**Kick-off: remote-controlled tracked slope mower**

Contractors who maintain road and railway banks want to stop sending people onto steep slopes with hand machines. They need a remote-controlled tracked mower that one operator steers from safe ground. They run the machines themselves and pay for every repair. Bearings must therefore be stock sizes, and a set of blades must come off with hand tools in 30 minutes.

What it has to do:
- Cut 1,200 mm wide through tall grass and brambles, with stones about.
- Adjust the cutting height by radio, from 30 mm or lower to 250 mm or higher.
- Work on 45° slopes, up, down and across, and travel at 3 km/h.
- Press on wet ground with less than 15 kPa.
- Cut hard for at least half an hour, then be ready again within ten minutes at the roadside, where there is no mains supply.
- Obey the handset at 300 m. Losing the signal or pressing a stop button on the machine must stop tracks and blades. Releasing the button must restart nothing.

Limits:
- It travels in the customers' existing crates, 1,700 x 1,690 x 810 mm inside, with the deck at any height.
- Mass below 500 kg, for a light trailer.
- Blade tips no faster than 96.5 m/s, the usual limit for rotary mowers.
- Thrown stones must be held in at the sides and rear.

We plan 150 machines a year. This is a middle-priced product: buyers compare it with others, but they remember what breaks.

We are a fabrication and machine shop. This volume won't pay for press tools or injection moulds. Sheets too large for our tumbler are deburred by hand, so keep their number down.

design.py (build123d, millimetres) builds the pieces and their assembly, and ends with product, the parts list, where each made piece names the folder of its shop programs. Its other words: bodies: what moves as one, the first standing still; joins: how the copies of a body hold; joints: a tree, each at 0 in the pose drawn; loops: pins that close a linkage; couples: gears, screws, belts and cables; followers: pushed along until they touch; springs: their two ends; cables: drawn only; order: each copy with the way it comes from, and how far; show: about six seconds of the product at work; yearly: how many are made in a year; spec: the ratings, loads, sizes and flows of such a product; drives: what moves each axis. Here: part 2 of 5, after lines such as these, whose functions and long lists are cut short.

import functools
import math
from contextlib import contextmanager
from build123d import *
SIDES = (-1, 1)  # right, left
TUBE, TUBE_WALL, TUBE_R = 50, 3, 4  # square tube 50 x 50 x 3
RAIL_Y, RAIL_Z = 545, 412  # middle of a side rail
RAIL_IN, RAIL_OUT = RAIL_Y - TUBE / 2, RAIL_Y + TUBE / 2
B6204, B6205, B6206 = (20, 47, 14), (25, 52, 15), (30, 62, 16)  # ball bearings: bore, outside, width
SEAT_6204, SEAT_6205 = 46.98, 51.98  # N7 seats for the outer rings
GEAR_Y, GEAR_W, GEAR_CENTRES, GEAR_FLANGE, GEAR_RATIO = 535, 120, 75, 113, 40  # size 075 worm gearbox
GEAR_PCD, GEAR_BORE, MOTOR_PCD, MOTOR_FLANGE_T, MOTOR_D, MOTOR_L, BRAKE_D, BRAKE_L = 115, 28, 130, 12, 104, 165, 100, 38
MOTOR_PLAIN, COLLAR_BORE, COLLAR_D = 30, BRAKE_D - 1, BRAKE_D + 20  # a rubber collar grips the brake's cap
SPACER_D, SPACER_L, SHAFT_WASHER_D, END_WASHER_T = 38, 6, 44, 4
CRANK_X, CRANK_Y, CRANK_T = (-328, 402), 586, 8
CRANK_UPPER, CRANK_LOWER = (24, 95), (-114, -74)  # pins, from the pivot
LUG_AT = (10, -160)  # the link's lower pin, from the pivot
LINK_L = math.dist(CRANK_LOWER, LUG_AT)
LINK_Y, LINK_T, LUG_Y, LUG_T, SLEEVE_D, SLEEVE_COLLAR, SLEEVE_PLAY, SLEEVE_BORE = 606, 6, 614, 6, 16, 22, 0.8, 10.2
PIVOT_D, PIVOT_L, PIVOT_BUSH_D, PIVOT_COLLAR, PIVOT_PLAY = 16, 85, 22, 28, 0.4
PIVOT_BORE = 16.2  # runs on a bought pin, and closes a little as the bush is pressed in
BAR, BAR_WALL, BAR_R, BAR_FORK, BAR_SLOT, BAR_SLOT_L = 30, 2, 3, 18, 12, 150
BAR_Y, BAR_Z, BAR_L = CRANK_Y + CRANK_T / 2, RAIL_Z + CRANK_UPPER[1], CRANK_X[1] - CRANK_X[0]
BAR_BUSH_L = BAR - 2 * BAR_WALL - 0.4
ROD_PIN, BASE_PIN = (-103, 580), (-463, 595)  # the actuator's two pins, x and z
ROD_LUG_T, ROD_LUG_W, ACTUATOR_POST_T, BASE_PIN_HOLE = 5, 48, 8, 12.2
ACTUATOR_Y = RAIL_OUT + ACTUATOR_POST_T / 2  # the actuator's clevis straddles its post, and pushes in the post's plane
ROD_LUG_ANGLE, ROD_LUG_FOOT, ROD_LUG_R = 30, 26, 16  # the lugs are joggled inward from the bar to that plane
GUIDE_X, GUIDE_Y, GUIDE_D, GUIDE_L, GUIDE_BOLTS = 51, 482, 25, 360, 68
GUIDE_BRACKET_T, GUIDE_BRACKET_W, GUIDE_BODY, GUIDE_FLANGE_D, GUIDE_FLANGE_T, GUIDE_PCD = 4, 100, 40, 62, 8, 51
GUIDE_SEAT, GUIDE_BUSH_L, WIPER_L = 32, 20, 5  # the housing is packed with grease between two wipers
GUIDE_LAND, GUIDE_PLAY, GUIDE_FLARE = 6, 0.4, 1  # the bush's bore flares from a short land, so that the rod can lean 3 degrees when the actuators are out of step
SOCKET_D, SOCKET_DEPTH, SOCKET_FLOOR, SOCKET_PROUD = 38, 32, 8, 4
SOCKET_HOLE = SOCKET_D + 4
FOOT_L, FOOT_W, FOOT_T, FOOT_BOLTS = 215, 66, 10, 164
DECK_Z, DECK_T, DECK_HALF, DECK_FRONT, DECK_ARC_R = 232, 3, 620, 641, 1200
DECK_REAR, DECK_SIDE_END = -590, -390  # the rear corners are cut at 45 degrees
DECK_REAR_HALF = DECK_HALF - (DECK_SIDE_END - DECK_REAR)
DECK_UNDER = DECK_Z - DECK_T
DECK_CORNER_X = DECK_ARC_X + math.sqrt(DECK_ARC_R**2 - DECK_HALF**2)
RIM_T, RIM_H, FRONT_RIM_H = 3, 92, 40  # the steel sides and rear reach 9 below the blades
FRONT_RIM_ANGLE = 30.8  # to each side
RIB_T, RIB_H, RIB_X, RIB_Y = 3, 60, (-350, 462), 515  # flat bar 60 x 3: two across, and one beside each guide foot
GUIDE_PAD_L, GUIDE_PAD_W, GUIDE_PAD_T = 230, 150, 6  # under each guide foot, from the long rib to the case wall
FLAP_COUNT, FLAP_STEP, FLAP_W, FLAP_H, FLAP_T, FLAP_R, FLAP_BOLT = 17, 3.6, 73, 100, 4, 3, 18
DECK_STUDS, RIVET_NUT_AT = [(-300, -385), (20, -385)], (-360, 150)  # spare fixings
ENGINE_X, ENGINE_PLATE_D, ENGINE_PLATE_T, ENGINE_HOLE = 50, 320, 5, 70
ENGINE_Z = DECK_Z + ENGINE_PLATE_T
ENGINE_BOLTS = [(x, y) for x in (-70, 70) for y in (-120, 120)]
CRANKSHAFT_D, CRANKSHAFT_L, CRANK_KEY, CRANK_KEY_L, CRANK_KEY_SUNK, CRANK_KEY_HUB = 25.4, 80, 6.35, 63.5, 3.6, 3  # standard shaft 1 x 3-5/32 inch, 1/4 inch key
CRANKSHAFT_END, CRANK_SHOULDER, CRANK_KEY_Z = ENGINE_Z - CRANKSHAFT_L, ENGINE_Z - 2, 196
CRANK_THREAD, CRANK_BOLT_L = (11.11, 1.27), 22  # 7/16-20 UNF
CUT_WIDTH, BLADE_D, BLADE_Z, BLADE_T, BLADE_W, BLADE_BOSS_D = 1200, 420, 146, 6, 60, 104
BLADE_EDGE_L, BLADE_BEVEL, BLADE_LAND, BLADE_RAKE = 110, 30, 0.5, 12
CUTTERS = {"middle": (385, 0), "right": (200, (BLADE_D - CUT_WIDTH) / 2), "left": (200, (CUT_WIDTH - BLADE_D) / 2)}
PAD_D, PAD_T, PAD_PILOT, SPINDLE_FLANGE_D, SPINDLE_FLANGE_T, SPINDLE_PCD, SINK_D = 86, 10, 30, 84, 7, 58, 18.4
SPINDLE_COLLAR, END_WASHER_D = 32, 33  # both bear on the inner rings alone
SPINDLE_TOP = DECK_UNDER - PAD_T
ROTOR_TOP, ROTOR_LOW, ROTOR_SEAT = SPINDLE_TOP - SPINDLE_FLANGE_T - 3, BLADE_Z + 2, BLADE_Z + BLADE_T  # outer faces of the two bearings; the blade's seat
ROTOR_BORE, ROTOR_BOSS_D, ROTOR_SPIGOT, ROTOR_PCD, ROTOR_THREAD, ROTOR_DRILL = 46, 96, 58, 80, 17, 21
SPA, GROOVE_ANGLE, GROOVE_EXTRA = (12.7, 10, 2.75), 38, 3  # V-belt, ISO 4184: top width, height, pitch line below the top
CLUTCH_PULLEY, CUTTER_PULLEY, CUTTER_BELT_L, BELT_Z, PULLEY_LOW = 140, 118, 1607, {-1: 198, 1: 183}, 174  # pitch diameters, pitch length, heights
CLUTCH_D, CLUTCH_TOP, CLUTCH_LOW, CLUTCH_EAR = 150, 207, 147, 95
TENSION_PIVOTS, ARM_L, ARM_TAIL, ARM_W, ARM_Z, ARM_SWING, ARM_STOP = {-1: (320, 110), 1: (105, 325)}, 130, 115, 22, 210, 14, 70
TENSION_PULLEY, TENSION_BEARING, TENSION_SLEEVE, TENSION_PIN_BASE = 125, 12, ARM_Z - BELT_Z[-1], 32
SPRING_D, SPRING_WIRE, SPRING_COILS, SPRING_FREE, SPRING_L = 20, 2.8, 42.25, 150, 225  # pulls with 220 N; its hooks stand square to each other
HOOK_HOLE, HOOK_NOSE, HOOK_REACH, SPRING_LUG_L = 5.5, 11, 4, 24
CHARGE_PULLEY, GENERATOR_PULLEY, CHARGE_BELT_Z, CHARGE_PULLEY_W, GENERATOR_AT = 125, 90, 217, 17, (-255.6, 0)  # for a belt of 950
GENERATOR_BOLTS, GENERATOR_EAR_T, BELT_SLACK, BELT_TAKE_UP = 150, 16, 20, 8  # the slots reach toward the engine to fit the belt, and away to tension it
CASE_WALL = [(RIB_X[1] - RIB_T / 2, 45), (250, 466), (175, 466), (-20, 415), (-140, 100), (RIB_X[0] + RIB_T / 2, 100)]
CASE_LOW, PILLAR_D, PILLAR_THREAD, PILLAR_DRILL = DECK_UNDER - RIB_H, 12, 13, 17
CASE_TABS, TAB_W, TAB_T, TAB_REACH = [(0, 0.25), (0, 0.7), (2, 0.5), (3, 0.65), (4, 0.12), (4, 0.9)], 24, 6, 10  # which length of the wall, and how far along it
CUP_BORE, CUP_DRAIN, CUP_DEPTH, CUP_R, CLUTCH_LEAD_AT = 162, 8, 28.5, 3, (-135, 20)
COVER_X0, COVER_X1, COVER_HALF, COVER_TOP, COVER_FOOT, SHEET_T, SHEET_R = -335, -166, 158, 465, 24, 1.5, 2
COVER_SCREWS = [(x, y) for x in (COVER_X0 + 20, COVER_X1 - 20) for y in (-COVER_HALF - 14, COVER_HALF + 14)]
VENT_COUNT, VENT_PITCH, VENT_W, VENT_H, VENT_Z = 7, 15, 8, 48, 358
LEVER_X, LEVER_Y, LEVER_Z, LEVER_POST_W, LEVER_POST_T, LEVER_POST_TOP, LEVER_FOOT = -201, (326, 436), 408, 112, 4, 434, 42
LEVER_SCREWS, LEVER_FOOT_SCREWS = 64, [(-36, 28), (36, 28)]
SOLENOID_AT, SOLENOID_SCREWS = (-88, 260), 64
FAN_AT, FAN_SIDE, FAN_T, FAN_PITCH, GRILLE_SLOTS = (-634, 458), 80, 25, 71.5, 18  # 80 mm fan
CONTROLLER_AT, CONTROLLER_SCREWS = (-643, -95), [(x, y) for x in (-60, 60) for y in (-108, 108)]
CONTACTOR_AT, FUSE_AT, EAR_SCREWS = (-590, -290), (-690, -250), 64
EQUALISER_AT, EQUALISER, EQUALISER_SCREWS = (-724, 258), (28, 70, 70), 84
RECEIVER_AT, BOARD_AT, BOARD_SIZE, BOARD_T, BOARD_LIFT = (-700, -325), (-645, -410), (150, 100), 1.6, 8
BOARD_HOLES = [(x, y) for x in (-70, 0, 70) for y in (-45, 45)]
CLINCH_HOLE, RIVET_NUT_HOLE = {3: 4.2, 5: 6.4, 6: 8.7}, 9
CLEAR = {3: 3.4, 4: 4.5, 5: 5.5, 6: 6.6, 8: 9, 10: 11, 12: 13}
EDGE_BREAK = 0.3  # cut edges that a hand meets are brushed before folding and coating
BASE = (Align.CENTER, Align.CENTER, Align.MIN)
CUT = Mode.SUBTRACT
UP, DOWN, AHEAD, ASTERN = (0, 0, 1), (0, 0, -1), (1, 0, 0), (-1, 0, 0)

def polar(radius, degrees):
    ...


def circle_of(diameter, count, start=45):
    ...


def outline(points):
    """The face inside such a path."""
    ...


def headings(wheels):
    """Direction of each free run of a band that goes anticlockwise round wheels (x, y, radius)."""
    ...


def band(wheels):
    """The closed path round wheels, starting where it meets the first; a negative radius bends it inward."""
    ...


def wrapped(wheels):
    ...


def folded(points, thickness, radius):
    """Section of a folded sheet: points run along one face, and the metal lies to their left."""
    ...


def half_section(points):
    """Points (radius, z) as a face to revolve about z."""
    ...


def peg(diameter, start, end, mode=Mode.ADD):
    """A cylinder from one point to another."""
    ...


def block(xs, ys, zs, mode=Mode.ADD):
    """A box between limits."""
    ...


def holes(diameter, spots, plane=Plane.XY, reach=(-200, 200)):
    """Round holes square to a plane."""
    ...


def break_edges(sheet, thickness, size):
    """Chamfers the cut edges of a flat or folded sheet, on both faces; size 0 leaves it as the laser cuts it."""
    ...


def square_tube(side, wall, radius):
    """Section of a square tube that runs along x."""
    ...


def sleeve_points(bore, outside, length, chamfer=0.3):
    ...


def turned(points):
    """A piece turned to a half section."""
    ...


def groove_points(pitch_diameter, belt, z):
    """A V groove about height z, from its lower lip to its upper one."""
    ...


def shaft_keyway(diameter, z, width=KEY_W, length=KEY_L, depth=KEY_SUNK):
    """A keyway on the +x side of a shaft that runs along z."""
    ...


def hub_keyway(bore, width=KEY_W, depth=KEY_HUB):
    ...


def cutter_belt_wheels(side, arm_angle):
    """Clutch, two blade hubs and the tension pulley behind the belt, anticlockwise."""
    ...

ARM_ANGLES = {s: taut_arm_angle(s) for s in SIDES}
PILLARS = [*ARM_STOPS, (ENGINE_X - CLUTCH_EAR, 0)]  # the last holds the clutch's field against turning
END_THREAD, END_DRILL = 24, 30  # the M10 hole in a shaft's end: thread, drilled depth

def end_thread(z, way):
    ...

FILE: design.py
def make_worm():
    """Hollow at the top for the motor's keyed shaft."""
    with BuildPart() as piece:
        revolve(half_section([(0, -75), (19.9, -75), (19.9, -58), (11, -58), (11, -30), (14, -26), (14, 26), (11, 30), (11, 58), (19.9, 58), (19.9, 75), (17.4, 75), (17.4, GEAR_FLANGE - 3), (9.5, GEAR_FLANGE - 3), (9.5, GEAR_FLANGE - 42), (0, GEAR_FLANGE - 42)]), Axis.Z)
        block((0, 12.3), (-3, 3), (GEAR_FLANGE - 42, GEAR_FLANGE), CUT)
    return piece.part


def make_gearbox_bearing():
    return turned(sleeve_points(45, 75, 16, 1))


def make_gearbox_seal():
    """Lip seal, sunk below the case's face; its lip is drawn free, and stretches onto the wheel's hub."""
    return turned([(34, 0), (37.5, 0), (37.5, 6), (22.4, 6), (22.4, 4), (21.6, 2), (22.4, 1), (24.4, 1), (24.4, 4), (34, 4)])


def make_motor():
    """Brushless motor on a square flange, standing on z = 0."""
    top = MOTOR_FLANGE_T + MOTOR_L
    with BuildPart() as piece:
        with BuildSketch():
            RectangleRounded(112, 112, 8)
        extrude(amount=MOTOR_FLANGE_T)
        Cylinder(MOTOR_D / 2, top, align=BASE)
        with Locations((0, 0, MOTOR_PLAIN)), PolarLocations(MOTOR_D / 2, 24):
            Box(8, 5, MOTOR_L - MOTOR_PLAIN, align=BASE, mode=CUT)  # cooling ribs
        peg(59, (0, 0, 24), (0, 0, top - 14), CUT)
        peg(19.2, (0, 0, 0), (0, 0, top), CUT)
        holes(CLEAR[8], circle_of(MOTOR_PCD, 4))
    return piece.part


def make_motor_rotor():
    top = MOTOR_FLANGE_T + MOTOR_L
    with BuildPart() as piece:
        peg(19, (0, 0, -40), (0, 0, top + 22))
        peg(58, (0, 0, 24.2), (0, 0, top - 14.2))
        peg(76, (0, 0, top + 8), (0, 0, top + 14))  # brake disc
        block((0, 12), (-3, 3), (-38, -6))
    return piece.part


def make_motor_brake():
    """The spring-applied brake and the Hall board, under a cap with two cable glands."""
    with BuildPart() as piece:
        Cylinder(BRAKE_D / 2, BRAKE_L, align=BASE)
        fillet(piece.edges().sort_by(Axis.Z)[-1], 5)
        peg(19.4, (0, 0, 0), (0, 0, 24), CUT)
        peg(78, (0, 0, 7.7), (0, 0, 14.3), CUT)
        peg(20, (24, 0, BRAKE_L), (24, 0, BRAKE_L + 8))
        peg(14, (0, 0, BRAKE_L), (0, 0, BRAKE_L + 8))
    return piece.part


# ================================================================ Deck lift
def make_bell_crank():
    with BuildPart() as piece:
        extrude(wrapped([(2, 0, 27), (*CRANK_UPPER, 13), (-112, 62, -85), (*CRANK_LOWER, 14)]), CRANK_T)
        holes(PIVOT_BUSH_D, [(0, 0)])
        holes(SLEEVE_D, [CRANK_UPPER])
        holes(CLEAR[10] - 0.5, [CRANK_LOWER])
    return piece.part


def collared(bore, collar, collar_l, seat, seat_l):
    """A bush whose collar ends at z = 0."""
    c = 0.3
    return turned([(bore / 2 + c, -collar_l), (collar / 2 - c, -collar_l), (collar / 2, c - collar_l), (collar / 2, 0), (seat / 2, 0), (seat / 2, seat_l - c), (seat / 2 - c, seat_l), (bore / 2 + c, seat_l), (bore / 2, seat_l - c), (bore / 2, c - collar_l)])


def make_pivot_bush():
    return collared(PIVOT_BORE, PIVOT_COLLAR, CRANK_Y - RAIL_OUT - 0.2, PIVOT_BUSH_D + 0.06, CRANK_T + 0.2)


def make_bar_bush():
    stand = (BAR_BUSH_L - CRANK_T) / 2
    return collared(SLEEVE_BORE, SLEEVE_COLLAR - 2, stand, SLEEVE_D + 0.05, BAR_BUSH_L - stand)


def make_link_sleeve():
    return collared(SLEEVE_BORE, SLEEVE_COLLAR, LINK_Y - CRANK_Y - CRANK_T - SLEEVE_PLAY / 2, SLEEVE_D - 0.08, LINK_T + SLEEVE_PLAY)


def make_lug_sleeve():
    return collared(SLEEVE_BORE, SLEEVE_COLLAR, LUG_Y - LINK_Y - LINK_T - SLEEVE_PLAY / 2, SLEEVE_D - 0.08, LUG_T + SLEEVE_PLAY)


def make_deck_link():
    with BuildPart() as piece:
        with BuildSketch():
            add(wrapped([(0, 0, 15), (LINK_L / 2, 100, 121), (LINK_L, 0, 15), (LINK_L / 2, -100, 121)]))
            add(wrapped([(30, 0, 8), (LINK_L / 2, 60, 72), (LINK_L - 30, 0, 8), (LINK_L / 2, -60, 72)]), mode=CUT)
        extrude(amount=LINK_T)
        holes(SLEEVE_D, [(0, 0)])
        holes(CLEAR[10] - 0.5, [(LINK_L, 0)])
    return piece.part


def make_link_bar():
    """Forked at both ends, and slotted underneath for the cranks."""
    inner = BAR / 2 - BAR_WALL
    with BuildPart() as piece:
        extrude(Pos(-BAR / 2, 0) * square_tube(BAR, BAR_WALL, BAR_R), BAR_L + BAR)
        for x, way in ((0, 1), (BAR_L, -1)):
            extrude(Pos(x, 0) * outline([(-way * BAR, -inner), (way * BAR_FORK, -inner, BAR_R), (way * BAR_FORK, inner, BAR_R), (-way * BAR, inner)]), BAR, both=True, mode=CUT)
            with BuildSketch(Plane.XY.offset(-BAR)):
                with Locations((x + way * BAR_SLOT_L / 2, 0)):
                    SlotOverall(BAR_SLOT_L, BAR_SLOT)
            extrude(amount=BAR, mode=CUT)
        extrude(Plane.XZ * wrapped([(0, 0, BAR / 2 + 0.01), (BAR_L, 0, BAR / 2 + 0.01)]), BAR, both=True, mode=Mode.INTERSECT)
        holes(SLEEVE_BORE, [(0, 0), (BAR_L, 0)], Plane.XZ)
    return piece.part


ROD_LUG_SET, ROD_LUG_KNEE = BAR_Y - ACTUATOR_Y, BAR_Z + BAR / 2 + 2 - ROD_PIN[1]
ROD_LUG_SECTION = [(ROD_LUG_SET, ROD_LUG_KNEE - ROD_LUG_FOOT), (ROD_LUG_SET, ROD_LUG_KNEE), (0, ROD_LUG_KNEE + ROD_LUG_SET / math.tan(math.radians(ROD_LUG_ANGLE))), (0, ROD_LUG_R + 1)]


def make_rod_lug():
    """Its origin is the actuator's rod pin, on the outer face; +y is toward the bar."""
    low, half, shoulder = ROD_LUG_KNEE - ROD_LUG_FOOT, ROD_LUG_W / 2, -22
    sides = [(3 - half, low + 3, 3), (half - 3, low + 3, 3), (half - ROD_LUG_R, shoulder, ROD_LUG_R), (0, 0, ROD_LUG_R), (ROD_LUG_R - half, shoulder, ROD_LUG_R)]
    with BuildPart() as piece:
        extrude(Plane.YZ * folded(ROD_LUG_SECTION, ROD_LUG_T, ROD_LUG_T), ROD_LUG_W, both=True)
        extrude(Plane.XZ * wrapped(sides), BAR, both=True, mode=Mode.INTERSECT)
        holes(10.3, [(0, 0)], Plane.XZ)
    return piece.part


ACTUATOR_EYE_W, ACTUATOR_HEAD, ACTUATOR_TUBE, ACTUATOR_CAP, ACTUATOR_ROD_D, ACTUATOR_MOTOR = 23, (26, 84), (132, 252), 4, 25, (56, -20)


def make_actuator_eye():
    with BuildPart() as piece:
        extrude(Plane.XZ * wrapped([(0, 0, 15), (8, 0, 15)]), ACTUATOR_EYE_W / 2, both=True)
        Box(2 * ACTUATOR_HEAD[0], ACTUATOR_POST_T + 1, 2 * ACTUATOR_HEAD[0], mode=CUT)  # the clevis's slot
        block((ACTUATOR_HEAD[0] - 5, ACTUATOR_HEAD[0]), (-26, 26), (-24, 24))
        for y, z in circle_of(56, 4):  # the heads of the plate's four screws
            peg(7, (ACTUATOR_HEAD[0] - 8, y, z), (ACTUATOR_HEAD[0] - 5, y, z))
        holes(BASE_PIN_HOLE, [(0, 0)], Plane.XZ)
    return piece.part


def make_actuator_head():
    """The worm stage's case, and the collar with the limit switches."""
    with BuildPart() as piece:
        block(ACTUATOR_HEAD, (-29, 29), (-44, 28))
        fillet(piece.edges().filter_by(Axis.X), 5)
        peg(52, (ACTUATOR_HEAD[1], 0, 0), (ACTUATOR_TUBE[0], 0, 0))
        block((ACTUATOR_HEAD[1], ACTUATOR_TUBE[0]), (-14, 14), (-34, 0))
        peg(5, (ACTUATOR_TUBE[0] - 20, -17, -26), (ACTUATOR_TUBE[0] - 20, 17, -26))  # the switch cover's screws
        block((ACTUATOR_HEAD[1] - 4, ACTUATOR_HEAD[1] - 3), (-30, 30), (27, 29), CUT)  # seam of the case's lid
        peg(ACTUATOR_ROD_D + 0.4, (ACTUATOR_HEAD[0] + 10, 0, 0), (ACTUATOR_TUBE[0], 0, 0), CUT)
    return piece.part


def make_actuator_motor():
    x, z = ACTUATOR_MOTOR
    with BuildPart() as piece:
        peg(62, (x, 29, z), (x, 106, z))
        peg(65, (x, 106, z), (x, 114, z))
        peg(24, (x, 114, z), (x, 118, z))
    return piece.part


def actuator_sleeve(start, end):
    with BuildPart() as piece:
        extrude(Plane.YZ.offset(start) * wrapped([(0, 0, 20), (-8, -24, 5), (8, -24, 5)]), end - start)
        peg(ACTUATOR_ROD_D + 0.1, (start, 0, 0), (end, 0, 0), CUT)
    return piece.part


def make_actuator_tube():
    return actuator_sleeve(ACTUATOR_TUBE[0], ACTUATOR_TUBE[1] - ACTUATOR_CAP)


def make_actuator_cap():
    """Holds the rod's wiper."""
    return actuator_sleeve(ACTUATOR_TUBE[1] - ACTUATOR_CAP, ACTUATOR_TUBE[1])


def make_actuator_rod():
    """Its origin is its pin."""
    with BuildPart() as piece:
        peg(ACTUATOR_ROD_D, (-230, 0, 0), (0, 0, 0))
        peg(ACTUATOR_ROD_D + 2, (0, 0.4 - BAR / 2, 0), (0, BAR / 2 - 0.4, 0))
        holes(10.2, [(0, 0)], Plane.XZ)
    return piece.part


GUIDE_WEB, GUIDE_NOSE = RAIL_IN - GUIDE_Y, GUIDE_FLANGE_D / 2 + 3
GUIDE_LIP = 8  # the lower flange ends in an open fork
GUIDE_SECTION = [(-GUIDE_LIP, -TUBE / 2), (GUIDE_WEB, -TUBE / 2), (GUIDE_WEB, TUBE / 2), (-GUIDE_NOSE, TUBE / 2)]


def make_guide_bracket():
    """A channel on the rail's inner face; its origin is on the rod's axis, and +y is toward the rail."""
    web, half, nose = GUIDE_WEB, GUIDE_BRACKET_W / 2, GUIDE_NOSE
    with BuildPart() as piece:
        extrude(Plane.YZ * folded(GUIDE_SECTION, GUIDE_BRACKET_T, GUIDE_BRACKET_T), half, both=True)
        extrude(outline([(-half, web + 1), (-half, -nose, 36), (half, -nose, 36), (half, web + 1)]), TUBE, both=True, mode=Mode.INTERSECT)
        holes(GUIDE_BODY + 0.6, [(0, 0)])
        holes(CLEAR[5], circle_of(GUIDE_PCD, 4), reach=(0, TUBE))
        holes(CLEAR[10], [(s * GUIDE_BOLTS / 2, 0) for s in SIDES], Plane.XZ, (-TUBE, 6 - web))
    return piece.part


def make_guide_housing():
    bore, body, flange = GUIDE_SEAT / 2, GUIDE_BODY / 2, GUIDE_FLANGE_D / 2
    with BuildPart() as piece:
        revolve(half_section([(bore + 0.5, -TUBE), (body - 1, -TUBE), (body, 1 - TUBE), (body, 0), (flange, 0), (flange, GUIDE_FLANGE_T - 0.5), (flange - 0.5, GUIDE_FLANGE_T), (bore + 0.5, GUIDE_FLANGE_T), (bore, GUIDE_FLANGE_T - 0.5), (bore, 0.5 - TUBE)]), Axis.Z)
        holes(CLEAR[5], circle_of(GUIDE_PCD, 4))
    return piece.part


def make_guide_bush():
    """Pressed into the housing; the rod bears on the land in its middle."""
    r, bore, mouth, end, land = GUIDE_SEAT / 2 + 0.03, (GUIDE_D + GUIDE_PLAY) / 2, (GUIDE_D + GUIDE_PLAY + GUIDE_FLARE) / 2, GUIDE_BUSH_L / 2, GUIDE_LAND / 2
    half = [(r, end - 0.5), (r - 0.5, end), (mouth, end), (bore, land)]
    return turned(half + [(r, -z) for r, z in half[::-1]])


def make_guide_wiper():
    """Its lip is drawn free, and stretches onto the rod."""
    r, lip = GUIDE_SEAT / 2, GUIDE_D / 2
    return turned([(lip + 1.5, 0), (r, 0), (r, WIPER_L), (lip + 0.6, WIPER_L), (lip - 0.2, WIPER_L - 0.8), (lip + 1.5, 2)])


def make_guide_rod():
    with BuildPart() as piece:
        r = GUIDE_D / 2
        revolve(half_section([(0, 0), (r - 0.5, 0), (r, 0.5), (r, GUIDE_L - 1.5), (r - 1.5, GUIDE_L), (0, GUIDE_L)]), Axis.Z)
        end_thread(0, 1)
    return piece.part


def make_guide_foot():
    with BuildPart() as piece:
        with BuildSketch():
            RectangleRounded(FOOT_L, FOOT_W, 8)
        extrude(amount=FOOT_T)
        holes(SOCKET_D + 0.4, [(0, 0)])
        holes(CLEAR[10], [(s * FOOT_BOLTS / 2, 0) for s in SIDES])
    return piece.part


def make_guide_socket():
    """Welded through the foot; the rod stands on z = 0 in an H7 bore."""
    r, bore, hole = SOCKET_D / 2, GUIDE_D / 2, CLEAR[10] / 2
    return turned([(hole, 0.5 - SOCKET_FLOOR), (hole + 0.5, -SOCKET_FLOOR), (r - 1, -SOCKET_FLOOR), (r, 1 - SOCKET_FLOOR), (r, SOCKET_DEPTH - 0.5), (r - 0.5, SOCKET_DEPTH), (bore + 0.5, SOCKET_DEPTH), (bore, SOCKET_DEPTH - 0.5), (bore, 0), (hole, 0)])


# ================================================================ Deck
GENERATOR_FEET = [(GENERATOR_AT[0], GENERATOR_AT[1] + s * GENERATOR_BOLTS / 2) for s in SIDES]
GENERATOR_SLOTS = [(GENERATOR_AT, GENERATOR_PULLEY + 10), *[(at, CLEAR[8] - 0.5) for at in GENERATOR_FEET]]  # place, width
SLOT_TRAVEL, SLOT_SHIFT = BELT_SLACK + BELT_TAKE_UP, (BELT_SLACK - BELT_TAKE_UP) / 2
LEVER_POST_SCREWS = [(LEVER_X + u, y + v) for y in LEVER_Y for u, v in LEVER_FOOT_SCREWS]
SOLENOID_EARS = [(SOLENOID_AT[0] + s * SOLENOID_SCREWS / 2, SOLENOID_AT[1]) for s in SIDES]
RIM_SECTION = [(DECK_CORNER_X - 2, DECK_HALF), (DECK_SIDE_END, DECK_HALF), (DECK_REAR, DECK_REAR_HALF)]
COVER_SIDE = [(COVER_HALF + COVER_FOOT, DECK_Z + SHEET_T), (COVER_HALF, DECK_Z + SHEET_T), (COVER_HALF, COVER_TOP)]
COVER_SECTION = COVER_SIDE + [(-y, z) for y, z in COVER_SIDE[::-1]]
LEVER_SECTION = [(0, LEVER_POST_TOP - DECK_Z), (0, 0), (LEVER_FOOT, 0)]
FLAP_ANGLES = [(k - FLAP_COUNT // 2) * FLAP_STEP for k in range(FLAP_COUNT)]


def make_deck_plate(edge_break=EDGE_BREAK):
    with BuildPart() as piece:
        with BuildSketch():
            with BuildLine():
                side = [(DECK_CORNER_X, DECK_HALF), (DECK_SIDE_END, DECK_HALF), (DECK_REAR, DECK_REAR_HALF)]
                Polyline(*side, *[(x, -y) for x, y in side[::-1]])
                ThreePointArc((DECK_CORNER_X, -DECK_HALF), (DECK_FRONT, 0), side[0])
            make_face()
            for (x, y), width in GENERATOR_SLOTS:
                with Locations((x + SLOT_SHIFT, y)):
                    SlotCenterToCenter(SLOT_TRAVEL, width, mode=CUT)
        extrude(amount=DECK_T)
        break_edges(piece, DECK_T, edge_break)
        holes(ENGINE_HOLE, [(ENGINE_X, 0)])
        holes(CLEAR[10], [(ENGINE_X + x, y) for x, y in ENGINE_BOLTS] + [(GUIDE_X + k * FOOT_BOLTS / 2, s * GUIDE_Y) for s in SIDES for k in SIDES])
        holes(SOCKET_HOLE, [(GUIDE_X, s * GUIDE_Y) for s in SIDES])
        holes(CLEAR[6], COVER_SCREWS + LEVER_POST_SCREWS + SOLENOID_EARS + DECK_STUDS)
        holes(RIVET_NUT_HOLE, [RIVET_NUT_AT])
        holes(CABLE_GLAND_D + 0.2, [CLUTCH_LEAD_AT])
    return piece.part


def make_engine_plate(edge_break=EDGE_BREAK):
    with BuildPart() as piece:
        Cylinder(ENGINE_PLATE_D / 2, ENGINE_PLATE_T, align=BASE)
        break_edges(piece, ENGINE_PLATE_T, edge_break)
        holes(ENGINE_HOLE, [(0, 0)])
        holes(CLEAR[10], ENGINE_BOLTS)
    return piece.part


def make_side_rim(edge_break=EDGE_BREAK):
    """The left one; turned over, it is the right one."""
    with BuildPart() as piece:
        extrude(folded(RIM_SECTION, RIM_T, RIM_T), RIM_H / 2, both=True)
        break_edges(piece, RIM_T, edge_break)
    return piece.part


def make_rear_rim(edge_break=EDGE_BREAK):
    with BuildPart() as piece:
        Box(2 * (DECK_REAR_HALF - RIM_T), RIM_H, RIM_T, align=BASE)
        break_edges(piece, RIM_T, edge_break)
    return piece.part


def make_front_rim(edge_break=EDGE_BREAK):
    """Rolled about z."""
    with BuildPart() as piece:
        section = half_section([(DECK_ARC_R - RIM_T, -FRONT_RIM_H), (DECK_ARC_R, -FRONT_RIM_H), (DECK_ARC_R, 0), (DECK_ARC_R - RIM_T, 0)])
        revolve(Rot(0, 0, -FRONT_RIM_ANGLE) * section, Axis.Z, 2 * FRONT_RIM_ANGLE)
        break_edges(piece, RIM_T, edge_break)
        for angle in FLAP_ANGLES:
            peg(CLEAR[6], (*polar(DECK_ARC_R - 10, angle), -FLAP_BOLT), (*polar(DECK_ARC_R + 5, angle), -FLAP_BOLT), CUT)
    return piece.part


def make_cross_rib():
    """Sawn from flat bar."""
    with BuildPart() as piece:
        Box(2 * (DECK_HALF - RIM_T), RIB_H, RIB_T, align=BASE)
    return piece.part


def make_long_rib():
    """Sawn from flat bar."""
    with BuildPart() as piece:
        Box(RIB_X[1] - RIB_X[0] - RIB_T, RIB_H, RIB_T, align=BASE)
    return piece.part


CASE_SECTION = [(CASE_WALL[0][0] - 0.3, CASE_WALL[0][1]), *CASE_WALL[1:]]
PAN_Z = CASE_LOW - SHEET_T


def case_tab_place(side, length, share):
    a, b = (Vector(x, side * y, CASE_LOW) for x, y in CASE_SECTION[length:length + 2])
    return Plane(a + (b - a) * share, (b - a) * side, UP).location * Pos(0, RIB_T + TAB_REACH)


TABS = {s: [case_tab_place(s, *tab) for tab in CASE_TABS] for s in SIDES}
TAB_HOLES = [tuple(tab.position)[:2] for s in SIDES for tab in TABS[s]]


def make_case_wall():
    """The left one, between the cross ribs; turned over, it is the right one."""
    with BuildPart() as piece:
        extrude(folded(CASE_SECTION, RIB_T, RIB_T), RIB_H / 2, both=True)
    return piece.part


def make_case_tab():
    """Welded to the case wall at -y, and tapped M6 for the pan."""
    with BuildPart() as piece:
        extrude(outline([(x, y, 8 * (y > 0)) for x, y in ((-TAB_W / 2, -TAB_REACH), (TAB_W / 2, -TAB_REACH), (TAB_W / 2, 8), (-TAB_W / 2, 8))]), TAB_T)
        holes(6, [(0, 0)])
    return piece.part


def make_case_pillar():
    """Stops a tension arm or the clutch's field; tapped M6 at its lower end, z = 0, for the pan."""
    with BuildPart() as piece:
        Cylinder(PILLAR_D / 2, RIB_H, align=BASE)
        peg(6, (0, 0, 0), (0, 0, PILLAR_THREAD), CUT)
        peg(5, (0, 0, 0), (0, 0, PILLAR_DRILL), CUT)
    return piece.part


def make_case_pan(edge_break=EDGE_BREAK):
    """The belt case's floor; the three blade hubs pass through it."""
    front, *middle, rear = CASE_WALL
    half = [(front[0] + RIB_T, front[1]), *middle, (rear[0] - RIB_T, rear[1])]
    with BuildPart() as piece:
        extrude(outline([(x, y, 5) for x, y in half] + [(x, -y, 5) for x, y in half[::-1]]), SHEET_T)
        break_edges(piece, SHEET_T, edge_break)
        holes(ROTOR_BOSS_D + 5, CUTTERS.values())
        holes(CUP_BORE + 2 * SHEET_T + 0.2, [(ENGINE_X, 0)])
        holes(CLEAR[6], PILLARS + TAB_HOLES)
    return piece.part


CUP_SECTION = [(0, 0), (CUP_BORE / 2 + SHEET_T, 0), (CUP_BORE / 2 + SHEET_T, CUP_DEPTH)]


def make_clutch_cup():
    """Welded into the pan, round the clutch; a drain hole lies in its middle."""
    with BuildPart() as piece:
        revolve(Plane.XZ * folded(CUP_SECTION, SHEET_T, CUP_R), Axis.Z)
        holes(CUP_DRAIN, [(0, 0)])
    return piece.part


def make_spindle_pad():
    """Welded under the deck."""
    with BuildPart() as piece:
        Cylinder(PAD_D / 2, PAD_T, align=BASE)
        holes(PAD_PILOT, [(0, 0)])
        holes(8, circle_of(SPINDLE_PCD, 4))  # M8
    return piece.part


def make_guide_pad():
    """The left one, round the guide rod's axis; turned over, it is the right one. Welded under the deck, and to the long rib and the case wall."""
    case = outline([(x - GUIDE_X, y - GUIDE_Y, 2 * RIB_T) for x, y in CASE_WALL[:-1]])
    with BuildPart() as piece:
        with BuildSketch():
            with Locations((0, RIB_Y - GUIDE_Y - GUIDE_PAD_W / 2)):
                RectangleRounded(GUIDE_PAD_L, GUIDE_PAD_W, 3)
            add(case, mode=CUT)
        extrude(amount=GUIDE_PAD_T)
        holes(SOCKET_HOLE, [(0, 0)])
        holes(CLEAR[10], [(s * FOOT_BOLTS / 2, 0) for s in SIDES])
    return piece.part


def make_deck_lug():
    """Its origin is the link's lower pin."""
    low = DECK_Z - RAIL_Z - LUG_AT[1]
    with BuildPart() as piece:
        extrude(wrapped([(-30, low + 2, 2), (30, low + 2, 2), (0, 0, 16)]), LUG_T)
        holes(SLEEVE_D, [(0, 0)])
    return piece.part


def make_flap():
    """Its origin is its bolt."""
    with BuildPart() as piece:
        with BuildSketch():
            with Locations((0, FLAP_BOLT - FLAP_H / 2)):
                RectangleRounded(FLAP_W, FLAP_H, FLAP_R)
        extrude(amount=FLAP_T)
        holes(CLEAR[6], [(0, 0)])
    return piece.part

def make_generator_cover(edge_break=EDGE_BREAK):
    half, foot, middle = COVER_HALF, COVER_HALF + COVER_FOOT, (COVER_X0 + COVER_X1) / 2 - 6
    with BuildPart() as piece:
        extrude(Plane.YZ.offset(COVER_X0) * folded(COVER_SECTION, SHEET_T, SHEET_R), COVER_X1 - COVER_X0)
        extrude(Pos(0, 0, COVER_TOP) * outline([(COVER_X1, 14 - half), (COVER_X1, half - 14), (COVER_X1 - 20, half - 40, 6), (COVER_X1 - 20, 40 - half, 6)]), 5, both=True, mode=CUT)
        with BuildSketch(Plane.XZ):
            with Locations((middle, VENT_Z)), GridLocations(VENT_PITCH, 1, VENT_COUNT, 1):
                SlotOverall(VENT_H, VENT_W, rotation=90)
            with Locations((middle, VENT_Z + VENT_H / 2 + 16)):
                SlotOverall(70, VENT_W)
        extrude(amount=foot, both=True, mode=CUT)
        break_edges(piece, SHEET_T, edge_break)
        holes(CLEAR[6], COVER_SCREWS, reach=(DECK_Z, DECK_Z + 5))
    return piece.part


def make_lever_post():
    top, half = LEVER_POST_TOP - DECK_Z, LEVER_POST_W / 2
    with BuildPart() as piece:
        extrude(Plane.YZ * folded(LEVER_SECTION, LEVER_POST_T, LEVER_POST_T), half, both=True)
        extrude(Plane.XZ * outline([(-half, -1), (half, -1), (half, top, 12), (-half, top, 12)]), LEVER_FOOT, both=True, mode=Mode.INTERSECT)
        holes(CLEAR[6], LEVER_FOOT_SCREWS)
        holes(CLEAR[5], [(s * LEVER_SCREWS / 2, LEVER_Z - DECK_Z) for s in SIDES], Plane.XZ)
    return piece.part


def make_lever_base():
    """Friction quadrant of a throttle or choke control, lying on z = 0."""
    with BuildPart() as piece:
        with BuildSketch():
            SlotOverall(LEVER_SCREWS + 18, 22)
        extrude(amount=4)
        Cylinder(23, 7, align=BASE)
        peg(8, (0, 0, 0), (0, 0, 12))
        peg(16, (0, 0, 12), (0, 0, 15))
        block((18, 40), (-24, -14), (0, 14))  # the cable's clamp
        holes(CLEAR[5], [(s * LEVER_SCREWS / 2, 0) for s in SIDES])
    return piece.part


def make_lever():
    tip = polar(74, 120)
    with BuildPart() as piece:
        extrude(Pos(0, 0, 7) * wrapped([(0, 0, 13), (*tip, 5)]), 5)
        peg(13, (*tip, -13), (*tip, 32))
        holes(8.1, [(0, 0)])
    return piece.part


# ================================================================ Cutter drive; pulleys stand at their heights above the floor
def v_belt(wheels):
    """A V-belt round pulleys (x, y, pitch radius), about z = 0."""
    width, height, pitch = SPA
    low = width / 2 - height * math.tan(math.radians(GROOVE_ANGLE / 2))
    edges = band(wheels)
    way = edges[1].tangent_at(0)
    with BuildPart() as piece:
        section = outline([(pitch, -width / 2), (pitch, width / 2), (pitch - height, low), (pitch - height, -low)])
        sweep(Plane(edges[1].position_at(0), (way.Y, -way.X, 0), way) * section, Wire(edges[1:] + edges[:1]))
    return piece.part


def make_cutter_belt(side):
    return v_belt(cutter_belt_wheels(side, ARM_ANGLES[side]))


def make_charge_belt():
    return v_belt([(ENGINE_X, 0, CHARGE_PULLEY / 2), (*GENERATOR_AT, GENERATOR_PULLEY / 2)])


def sheave_points(pitch_diameter, grooves, low, high):
    rim = pitch_diameter / 2 + SPA[2]
    return [(rim, low), *[point for z in sorted(grooves) for point in groove_points(pitch_diameter, SPA, z)], (rim, high)]


def make_engine_pulley():
    """Drives the alternator; the clutch clamps it against the crankshaft's shoulder."""
    low, top, bore, hub = CHARGE_BELT_Z - CHARGE_PULLEY_W / 2, CHARGE_BELT_Z + CHARGE_PULLEY_W / 2, CRANKSHAFT_D / 2, 23
    with BuildPart() as piece:
        revolve(half_section([(bore + 0.5, CLUTCH_TOP), (hub, CLUTCH_TOP), (hub, low), *sheave_points(CHARGE_PULLEY, [CHARGE_BELT_Z], low, top), (hub, top), (hub, CRANK_SHOULDER),
                              (bore + 0.5, CRANK_SHOULDER), (bore, CRANK_SHOULDER - 0.5), (bore, CLUTCH_TOP + 0.5)]), Axis.Z)
        hub_keyway(CRANKSHAFT_D, CRANK_KEY, CRANK_KEY_HUB)
    return piece.part


CLUTCH_HUB_D, CLUTCH_FACE, CLUTCH_END = 35, PULLEY_LOW - 5, CRANKSHAFT_END - 1


def make_clutch_rotor():
    """Keyed to the crankshaft."""
    bore, hub, rim = CRANKSHAFT_D / 2, CLUTCH_HUB_D / 2, CLUTCH_PULLEY / 2
    with BuildPart() as piece:
        revolve(half_section([(bore, CLUTCH_END), (hub, CLUTCH_END), (hub, CLUTCH_FACE - 5), (rim, CLUTCH_FACE - 5), (rim, CLUTCH_FACE), (hub, CLUTCH_FACE), (hub, CLUTCH_TOP), (bore, CLUTCH_TOP)]), Axis.Z)
        hub_keyway(CRANKSHAFT_D, CRANK_KEY, CRANK_KEY_HUB)
    return piece.part


def make_clutch_pulley():
    """With its bearing and armature, drawn engaged. Without current, springs pull the armature off the rotor and onto the brake."""
    bore, rim, top = CLUTCH_HUB_D / 2 + 0.05, CLUTCH_PULLEY / 2, CLUTCH_TOP - 0.5
    return turned([(bore, CLUTCH_FACE), (rim, CLUTCH_FACE), (rim, PULLEY_LOW), *sheave_points(CLUTCH_PULLEY, BELT_Z.values(), PULLEY_LOW, top), (50, top), (50, top - 14), (32, top - 14), (32, top - 4), (bore, top - 4)])


def make_clutch_field():
    """The coil and the brake; its forked ear lies round a pillar."""
    r, bore, ear = CLUTCH_D / 2, CLUTCH_HUB_D / 2 + 0.05, (CASE_LOW + 1.5, PULLEY_LOW - 1.5)
    with BuildPart() as piece:
        revolve(half_section([(24, CLUTCH_LOW), (r, CLUTCH_LOW, 3), (r, ear[1]), (r - 3, ear[1]), (r - 3, CLUTCH_FACE - 5.3), (bore, CLUTCH_FACE - 5.3), (bore, CLUTCH_END + 0.5), (24, CLUTCH_END + 0.5)]), Axis.Z)
        block((-CLUTCH_EAR - 10, 2.5 - r), (-16, 28), ear)
        block((-CLUTCH_EAR - 10, PILLAR_D / 2 + 2 - CLUTCH_EAR), (-PILLAR_D / 2 - 0.3, PILLAR_D / 2 + 0.3), ear, CUT)
        peg(12, (-CLUTCH_EAR, CLUTCH_LEAD_AT[1], ear[0]), (-CLUTCH_EAR, CLUTCH_LEAD_AT[1], PULLEY_LOW + 8))  # the lead's socket
    return piece.part


def make_crank_bolt():
    """With its captive washer."""
    with BuildPart() as piece:
        Cylinder(18, END_WASHER_T, align=BASE)
        hexagon(16, 7, END_WASHER_T)
        shank(CRANK_THREAD[0], CRANK_BOLT_L)
    return piece.part


def make_spindle():
    """A fixed stub; a screw in its lower end clamps both inner rings."""
    r, collar, flange, pilot, under, end = B6205[0] / 2 - 0.005, SPINDLE_COLLAR / 2, SPINDLE_FLANGE_D / 2, PAD_PILOT / 2 - 0.15, SPINDLE_TOP - SPINDLE_FLANGE_T, ROTOR_LOW + 1
    with BuildPart() as piece:
        revolve(half_section([(0, end), (r - 0.5, end), (r, end + 0.5), (r, ROTOR_TOP), (collar, ROTOR_TOP), (collar, under), (flange - 0.5, under), (flange, under + 0.5), (flange, SPINDLE_TOP),
                              (pilot, SPINDLE_TOP), (pilot, SPINDLE_TOP + 3.5), (pilot - 0.5, SPINDLE_TOP + 4), (0, SPINDLE_TOP + 4)]), Axis.Z)
        end_thread(end, 1)
        with Locations(*[facing(DOWN, x, y, under) for x, y in circle_of(SPINDLE_PCD, 4)]):
            CounterSinkHole(CLEAR[8] / 2, SINK_D / 2, SPINDLE_FLANGE_T, counter_sink_angle=90)
    return piece.part


def make_spindle_spacer():
    return turned(sleeve_points(B6205[0] + 0.1, SPINDLE_COLLAR, ROTOR_TOP - ROTOR_LOW - 2 * B6205[2]))


def make_end_washer():
    return make_ring(CLEAR[10], END_WASHER_D, END_WASHER_T)


def make_cutter_hub():
    """Pulley, bearing housing and blade seat in one."""
    low, bore, seat, spigot, boss = ROTOR_LOW - 1, SEAT_6205 / 2, B6205[2], ROTOR_SPIGOT / 2, ROTOR_BOSS_D / 2
    with BuildPart() as piece:
        revolve(half_section([(bore + 0.5, low), (spigot - 0.5, low), (spigot, low + 0.5), (spigot, ROTOR_SEAT), (boss, ROTOR_SEAT), (boss, PULLEY_LOW), *sheave_points(CUTTER_PULLEY, BELT_Z.values(), PULLEY_LOW, ROTOR_TOP),
                              (bore + 0.5, ROTOR_TOP), (bore, ROTOR_TOP - 0.5), (bore, ROTOR_TOP - seat), (ROTOR_BORE / 2, ROTOR_TOP - seat), (ROTOR_BORE / 2, ROTOR_LOW + seat), (bore, ROTOR_LOW + seat), (bore, low + 0.5)]), Axis.Z)
        holes(8, circle_of(ROTOR_PCD, 4), reach=(ROTOR_SEAT, ROTOR_SEAT + ROTOR_THREAD))  # M8
        holes(6.8, circle_of(ROTOR_PCD, 4), reach=(ROTOR_SEAT, ROTOR_SEAT + ROTOR_DRILL))
    return piece.part


BLADE_TIP = round(math.sqrt(BLADE_D**2 - BLADE_W**2) / 2, 1)


def make_blade():
    """It turns clockwise from above, so the -y edge cuts at its +x end."""
    half, boss, rise = BLADE_W / 2, BLADE_BOSS_D / 2, math.tan(math.radians(BLADE_BEVEL))
    end = [(-boss, -half, 20), (-boss / 2, -boss, 30), (boss / 2, -boss, 30), (boss, -half, 20), (BLADE_TIP, -half, 0), (BLADE_TIP - BLADE_RAKE, half, 3)]
    bevel = outline([(-half, BLADE_LAND), (-half + BLADE_T / rise, BLADE_LAND + BLADE_T), (-half, BLADE_LAND + BLADE_T)])
    with BuildPart() as piece:
        extrude(outline(end + [(-x, -y, r) for x, y, r in end]), BLADE_T)
        for turn in (0, 180):
            extrude(Rot(0, 0, turn) * (Plane.YZ.offset(BLADE_TIP - BLADE_EDGE_L) * bevel), BLADE_EDGE_L, mode=CUT)
        holes(ROTOR_SPIGOT + 0.3, [(0, 0)])
        holes(CLEAR[8], circle_of(ROTOR_PCD, 4))
    return piece.part


ARM_PIN_LOW = RAIL_OUT - CRANK_Y  # the arm turns on the same bush as the bell cranks


def make_tension_pin():
    """Welded under the deck; z = 0 is the arm's underside."""
    r, base, low, shoulder, top = PIVOT_D / 2 + 0.05, TENSION_PIN_BASE / 2, ARM_PIN_LOW, CRANK_T + 0.4, DECK_UNDER - ARM_Z
    with BuildPart() as piece:
        revolve(half_section([(0, low), (r - 0.5, low), (r, low + 0.5), (r, shoulder), (base, shoulder), (base, top), (0, top)]), Axis.Z)
        end_thread(low, 1)
    return piece.part


def make_tension_arm():
    """The pulley hangs at its end on x; the spring pulls the nose on its tail toward +x."""
    half = ARM_W / 2
    with BuildPart() as piece:
        with BuildSketch():
            add(wrapped([(0, 0, 20), (ARM_L, 0, 13)]))
            add(outline([(-half, 0), (-half, -ARM_TAIL - 16, 4), (half, -ARM_TAIL - 16, 4), (half, 0)]))
            add(wrapped([(x, -ARM_TAIL, HOOK_NOSE / 2) for x in (0, half + HOOK_REACH)]))
        extrude(amount=CRANK_T)
        holes(PIVOT_BUSH_D, [(0, 0)])
        holes(10, [(ARM_L, 0)])  # M10
        holes(HOOK_HOLE, [(half + HOOK_REACH, -ARM_TAIL)])
    return piece.part


def make_spring_lug():
    """Welded under the deck; its origin is the hole for the spring's hook."""
    top, nose = DECK_UNDER - ARM_Z - CRANK_T / 2, HOOK_NOSE / 2
    with BuildPart() as piece:
        with BuildSketch():
            add(outline([(HOOK_REACH, top), (HOOK_REACH, nose), (0, nose), (0, -nose), (SPRING_LUG_L, -nose, 8), (SPRING_LUG_L, top)]))
            Circle(nose)
        extrude(amount=CRANK_T)
        holes(HOOK_HOLE, [(0, 0)])
    return piece.part


def make_tension_spring():
    """From the hole in the arm to the hole in the lug."""
    return make_ring(SPRING_D - 2 * SPRING_WIRE, SPRING_D, SPRING_L)


def make_tension_pulley():
    """A flanged steel pulley with its bearing's outer ring, about z = 0."""
    r = TENSION_PULLEY / 2
    half = [(r, 8), (r + 4, 8.5), (r + 4, 10), (r - 2, 10), (r - 2, 1.5), (22, 1.5), (22, 5.7), (8.55, 5.7)]
    return turned(half + [(r, -z) for r, z in half[::-1]])


def make_tension_sleeve():
    """The pulley's inner ring, drawn out on one side."""
    return turned([(5.1, -TENSION_BEARING / 2), (8.5, -TENSION_BEARING / 2), (8.5, TENSION_SLEEVE), (5.1, TENSION_SLEEVE)])


def make_generator():
    with BuildPart() as piece:
        revolve(half_section([(8.6, 0), (50, 0), (62, 14), (62, 46), (59, 46), (59, 72), (62, 72), (62, 108), (52, 126), (0, 126), (0, 100), (8.6, 100)]), Axis.Z)
        with BuildSketch():
            SlotCenterToCenter(GENERATOR_BOLTS, 26, rotation=90)
        extrude(amount=GENERATOR_EAR_T)
        with Locations((0, 0, 20), (0, 0, 78)), PolarLocations(62, 16, 11.25):
            Box(8, 8, 22, align=BASE, mode=CUT)  # cooling slots
        peg(17.2, (0, 0, 0), (0, 0, 100), CUT)
        peg(85, (0, 0, 35.8), (0, 0, 84.2), CUT)
        peg(10, (-30, 0, 126), (-30, 0, 138))  # B+ stud
        for diameter, depth in ((CLEAR[8], GENERATOR_EAR_T), (12, 3)):
            holes(diameter, [(0, s * GENERATOR_BOLTS / 2) for s in SIDES], reach=(0, depth))
    return piece.part


def make_generator_rotor():
    """Claw poles, shaft, pulley and nut, as sold with the generator."""
    z = CHARGE_BELT_Z - DECK_Z
    low, top = z - CHARGE_PULLEY_W / 2, z + CHARGE_PULLEY_W / 2
    return turned([(0, low - 8), (11, low - 8), (11, low), *sheave_points(GENERATOR_PULLEY, [z], low, top), (8.5, top), (8.5, 36), (42, 36), (42, 84), (8.5, 84), (8.5, 99.8), (0, 99.8)])


def eared_can(diameter, height, ear_pitch, hole):
    """A relay's can on a two-eared foot, with two studs on top."""
    with BuildPart() as piece:
        with BuildSketch():
            SlotCenterToCenter(ear_pitch, 18)
        extrude(amount=3)
        Cylinder(diameter / 2, height, align=BASE)
        fillet(piece.edges().sort_by(Axis.Z)[-1], 3)
        for s in SIDES:
            peg(11, (0, s * 12, height), (0, s * 12, height + 6))
            peg(6, (0, s * 12, height), (0, s * 12, height + 14))
        holes(hole, [(s * ear_pitch / 2, 0) for s in SIDES])
    return piece.part


def make_solenoid():
    return eared_can(44, 92, SOLENOID_SCREWS, CLEAR[6])


# ================================================================ Engine: 764 cc V-twin; its origin is the shaft's axis on the mounting face
BANKS, SHROUD_Z, FAN_R, STARTER_AT, MUFFLER_AT, MUFFLER_HALF = (-45, 45), (208, 288, 324), 104, (-21, -168), (350, 52), 145
SHROUD_WING, SHROUD_NOSE, PUMP_Z, PUMP_INLET, FILTER_HALF = (150, 186, 24), (212, 112, 10), 260, (0, -36, 17), 38
PUMP = Pos(SHROUD_WING[0], -SHROUD_WING[1], PUMP_Z) * Rot(0, 0, 90 - headings([SHROUD_NOSE, SHROUD_WING])[0]) * Plane.YZ.location * Pos(46, 0, SHROUD_WING[2]) * Rot(0, 0, -60)  # on the shroud's slanted face
SHROUD_LUGS = [(x, s * y) for x, y in ((-117, 82), (35, 190)) for s in SIDES]
STARTER_NOSE, STARTER_EARS, HEAD_X, HEAD_Z, FIN_HALF, PLUG_AT = (192, 236), circle_of(88, 2, -11), 276, 150, 56, (252, 160)
ROCKER_SCREWS, GUARD_SCREWS = [(a * 46, b * 44) for a in SIDES for b in SIDES], [polar(48, angle) for angle in (0, 55, 130)]
FILTER = Plane((125, -292, 172), z_dir=(3, 6, 7)).location


@functools.cache
def make_engine_block():
    with BuildPart() as piece:
        extrude(wrapped([(70, 120, 16), (-70, 120, 16), (-95, 70, 40), (-95, -70, 40), (-70, -120, 16), (70, -120, 16), (80, -60, 40), (80, 60, 40)]), 30)  # sump
        extrude(Pos(0, 0, 30) * wrapped([(60, 70, 50), (-85, 75, 45), (-85, -75, 45), (60, -70, 50)]), SHROUD_Z[0] - 30)
        extrude(Pos(0, 0, 72) * wrapped([(60, 70, 56), (-85, 75, 51), (-85, -75, 51), (60, -70, 56)]), 10)  # the sump's joint
        for x in range(-104, -60, 13):
            block((x, x + 4), (-128, 128), (110, SHROUD_Z[0]))  # ribs
        for angle in BANKS:
            with Locations(Rot(0, 0, angle)):
                block((90, HEAD_X), (-44, 44), (100, 200))
                with Locations(*[(x, 0, HEAD_Z) for x in range(150, 272, 15)]):
                    Box(4, 2 * FIN_HALF, 2 * FIN_HALF)  # fins
        peg(76, (-10, 100, 130), (-10, 186, 130))  # oil filter
        peg(20, (-75, -100, 92), (-75, -134, 92))  # boss of the oil switch
        peg(18, (-112, -90, 56), (-112, -124, 56))  # drain plug
        peg(35.2, (0, 0, 0), (0, 0, SHROUD_Z[0]), CUT)
        holes(10, ENGINE_BOLTS, reach=(0, 24))
    return piece.part


def make_crankshaft():
    """With the flywheel and its fan."""
    end, shoulder = -CRANKSHAFT_L, CRANK_SHOULDER - ENGINE_Z
    with BuildPart() as piece:
        revolve(half_section([(0, end), (CRANKSHAFT_D / 2 - 1, end), (CRANKSHAFT_D / 2, end + 1), (CRANKSHAFT_D / 2, shoulder), (17.5, shoulder), (17.5, SHROUD_Z[0] + 0.3), (40, SHROUD_Z[0] + 0.3), (40, 230), (98, 230), (98, 275), (20, 275), (20, 300), (0, 300)]), Axis.Z)
        with Locations((0, 0, 275)), PolarLocations(76, 14):
            Box(42, 3, 36, align=BASE)
        extrude(shaft_keyway(CRANKSHAFT_D, CRANK_KEY_Z - ENGINE_Z, CRANK_KEY, CRANK_KEY_L, CRANK_KEY_SUNK), CRANK_KEY, mode=CUT)
        peg(CRANK_THREAD[0], (0, 0, end), (0, 0, end + END_DRILL), CUT)
    return piece.part


def shroud_outline(rear, shoulder, wing, nose):
    half = [nose, wing, shoulder]
    return wrapped([*half, (0, 0, rear), *[(x, -y, r) for x, y, r in half[::-1]]])


@functools.cache
def make_air_cleaner():
    def plan(inset):
        half = [(335 - inset, 82 - inset / 2, 16), (300 - inset / 2, 116 - inset, 16), (232, 124 - inset, 8), (182, 74 - inset / 2, 8)]
        return outline(half + [(x, -y, r) for x, y, r in half[::-1]])

    with BuildPart() as piece:
        loft([Pos(0, 0, z) * plan(inset) for z, inset in ((SHROUD_Z[0], 10), (282, 5))], ruled=True)
        loft([Pos(0, 0, z) * plan(inset) for z, inset in ((282, 0), (308, 0), (324, 12))], ruled=True)  # lid
        extrude(Pos(0, 0, 321) * outline([(208, -52, 12), (302, -52, 12), (302, 52, 12), (208, 52, 12)]), 5, mode=CUT)
        for s in SIDES:  # the lid's two knobs
            peg(26, (262, s * 84, 324), (262, s * 84, 329))
            block((248, 276), (s * 84 - 3, s * 84 + 3), (329, 343))
    return piece.part


def make_engine_shroud():
    low, wing, top = SHROUD_Z
    skirt = shroud_outline(134, (92, 182, 26), SHROUD_WING, SHROUD_NOSE)
    with BuildPart() as piece:
        extrude(Pos(0, 0, low) * skirt, wing - low)
        loft([Pos(0, 0, wing) * skirt, Pos(0, 0, top) * shroud_outline(128, (64, 106, 24), (160, 110, 20), (196, 92, 9))], ruled=True)
        peg(84, (*STARTER_AT, STARTER_NOSE[1]), (*STARTER_AT, 262))  # blister over the starter's pinion
        loft([Pos(*STARTER_AT, 262) * Face(Wire.make_circle(42)), Pos(STARTER_AT[0] + 18, STARTER_AT[1] + 36, 280) * Face(Wire.make_circle(14))])
        peg(70, (*STARTER_AT, low), (*STARTER_AT, STARTER_NOSE[1]), CUT)
        for x, y in SHROUD_LUGS:
            peg(24, (x, y, low), (x, y, low + 8))
        extrude(Pos(0, 0, top - 1) * outline([(136, -54, 3), (170, -72, 3), (170, 72, 3), (136, 54, 3)]), 2, mode=CUT)  # the label's field
        peg(2 * FAN_R + 46, (0, 0, top), (0, 0, top + 4))
        for s in SIDES:  # three grooves beside the label's field
            for k in range(3):
                with Locations(Pos(138 + 9 * k, s * (104 - 20 * k), top) * Rot(0, 0, s * 38)):
                    Box(52 - 6 * k, 4, 4, mode=CUT)
        peg(2 * FAN_R, (0, 0, low), (0, 0, top + 4), CUT)
        add(make_air_cleaner(), mode=CUT)
    return piece.part


def make_engine_ring():
    return turned([(FAN_R, 0), (FAN_R + 17, 0), (FAN_R + 17, 5), (FAN_R + 13, 9), (FAN_R + 3, 9), (FAN_R, 7)])


def make_engine_screen():
    """Rings and spokes, and an open wedge with two rungs to each side."""
    def wedge(tip):
        return outline([(0, tip), (-(FAN_R + 6 - tip) * 0.36, FAN_R + 6), ((FAN_R + 6 - tip) * 0.36, FAN_R + 6)])

    with BuildPart() as piece:
        with BuildSketch():
            for radius in range(FAN_R - 11, 30, -11):
                Circle(radius)
                Circle(radius - 2, mode=CUT)
            with PolarLocations(FAN_R / 2 + 8, 28):
                Rectangle(FAN_R - 20, 3)
            for turn in (0, 180):
                add(Rot(0, 0, turn) * wedge(4))
                add(Rot(0, 0, turn) * wedge(26), mode=CUT)
            with Locations(*[(0, s * y) for s in SIDES for y in (52, 78)]):
                Rectangle(42, 6)
            Circle(FAN_R - 3.5, mode=Mode.INTERSECT)
            Circle(25)
        extrude(amount=4)
        add(make_ring(2 * FAN_R - 8, 2 * FAN_R, 4))
    return piece.part


def make_rocker_cover():
    """Stands on its head's face, z = 0."""
    with BuildPart() as piece:
        with BuildSketch():
            RectangleRounded(104, 100, 14)
        extrude(amount=8)
        with BuildSketch(Plane.XY.offset(8)):
            RectangleRounded(94, 90, 14)
        extrude(amount=32, taper=10)
        with GridLocations(1, 15, 1, 5):
            Box(100, 3, 26, align=BASE)
        holes(15, ROCKER_SCREWS, reach=(8, 40))
        with Locations(*ROCKER_SCREWS):
            Cylinder(7, 8, align=BASE)
    return piece.part


def make_cylinder_baffle():
    """Sheet that leads the cooling air round a cylinder, with a flange above and below; it lies on the fins at y = 0."""
    wall = [(143, 32), (204, 32), (236, 1.5)]
    with BuildPart() as piece:
        extrude(folded(wall, 1.5, 3), 52, both=True)
        for z in (-52, 50.5):
            extrude(Pos(0, 0, z) * outline([(143, 0), (143, 32.5), (204, 32.5), (236, 2), (236, 0)]), 1.5, dir=(0, 0, 1))
    return piece.part


def make_plug_cap():
    """The spark plug's cap and lead; it stands on the fins at z = 0."""
    with BuildPart() as piece:
        Cylinder(11, 26, align=BASE)
        fillet(piece.edges().sort_by(Axis.Z)[-1], 5)
        peg(14, (0, 0, 15), (30, 0, 15))
        peg(7, (30, 0, 15), (48, 0, 15))
    return piece.part


def make_engine_screw():
    """The flanged head of one of the engine's own screws."""
    with BuildPart() as piece:
        Cylinder(6, 1.2, align=BASE)
        hexagon(8, 4.5, 1.2)
    return piece.part


def make_starter():
    with BuildPart() as piece:
        revolve(half_section([(0, 84), (30, 84), (36, 89), (36, 96), (35, 96), (35, STARTER_NOSE[0]), (0, STARTER_NOSE[0])]), Axis.Z)
        peg(8, (-30, 0, 100), (-46, 0, 100))  # terminal
    return piece.part


def make_starter_nose():
    low, top = STARTER_NOSE
    with BuildPart() as piece:
        revolve(half_section([(0, low), (37, low), (37, low + 10), (35, low + 13), (35, top), (0, top)]), Axis.Z)
        extrude(Pos(0, 0, low + 6) * wrapped([(*at, 9) for at in STARTER_EARS]), SHROUD_Z[0] - low - 6)
    return piece.part


def make_muffler():
    x, z = MUFFLER_AT
    with BuildPart() as piece:
        peg(92, (x, 4 - MUFFLER_HALF, z), (x, MUFFLER_HALF - 4, z))
        for s in SIDES:
            peg(30, (176, s * 176, 94), (176, s * 176, 56))
            with Locations((176, s * 176, 56)):
                Sphere(16)
            peg(30, (176, s * 176, 56), (x - 30, s * 104, z))
        peg(28, (x, MUFFLER_HALF - 4, z), (x, MUFFLER_HALF + 8, z))  # tail pipe
    return piece.part


def make_muffler_guard():
    x, z = MUFFLER_AT
    with BuildPart() as piece:
        extrude(Plane.XZ * wrapped([(x, z, 56), (x - 50, 3, 3), (x + 50, 3, 3)]), MUFFLER_HALF, both=True)
        extrude(Plane.XZ * wrapped([(x, z, 54.5), (x - 50, 0, 1.5), (x + 50, 0, 1.5)]), MUFFLER_HALF - 4, both=True, mode=CUT)
        block((x - 60, x - 40), (4 - MUFFLER_HALF, MUFFLER_HALF - 4), (-5, 76), CUT)
        with Locations(*[Pos(x, 0, z) * Rot(0, -angle, 0) * Pos(55, 0, 0) for angle in (-8, 42, 100)]), GridLocations(1, 12, 1, 22):
            Box(14, 5, 30, mode=CUT)
        with Locations(*[(x + u, -MUFFLER_HALF, v) for u in (-26, 26) for v in (14, 26, 38)]):
            Box(34, 5, 5, mode=CUT)
        peg(28, (x, 0, z), (x, MUFFLER_HALF, z), CUT)
    return piece.part


def make_fuel_pump():
    """Lies on the shroud, z = 0; its inlet points to -y."""
    with BuildPart() as piece:
        Box(44, 44, 8, align=BASE)
        Cylinder(20, 26, align=BASE)
        peg(8, (0, 0, PUMP_INLET[2]), PUMP_INLET)
    return piece.part


def make_fuel_filter():
    return turned([(3, -FILTER_HALF), (4, -FILTER_HALF), (4, -24), (15, -20), (17, 10), (19, 10), (19, 20), (4, 24), (4, FILTER_HALF), (3, FILTER_HALF)])


def make_pump_hose():
    """From the filter to the pump, pushed over both nipples."""
    start, end = Plane(FILTER * Pos(0, 0, FILTER_HALF)), Plane(PUMP * Pos(*PUMP_INLET) * Rot(-90, 0, 0))
    with BuildPart() as piece:
        with BuildLine() as line:
            Line(start.offset(-12).origin, start.origin)
            Spline(start.origin, end.origin, tangents=(start.z_dir, end.z_dir))
            Line(end.origin, end.offset(8).origin)
        with BuildSketch(start.offset(-12)):
            Circle(6.5)
            Circle(4, mode=CUT)
        sweep(path=line.line)
    return piece.part


# ================================================================ Rear box; its sheets are drawn in place
def ear_spots(at):
    return [(at[0] + s * EAR_SCREWS / 2, at[1]) for s in SIDES]


FLOOR_NUTS = [(CONTROLLER_AT[0] + x, CONTROLLER_AT[1] + y) for x, y in CONTROLLER_SCREWS] + ear_spots(CONTACTOR_AT) + ear_spots(FUSE_AT) + [(EQUALISER_AT[0], EQUALISER_AT[1] + s * EQUALISER_SCREWS / 2) for s in SIDES]
BOARD_POSTS = [(BOARD_AT[0] + x, BOARD_AT[1] + y) for x, y in BOARD_HOLES]
FAN_SCREWS = [(FAN_AT[0] + a * FAN_PITCH / 2, FAN_AT[1] + b * FAN_PITCH / 2) for a in SIDES for b in SIDES]
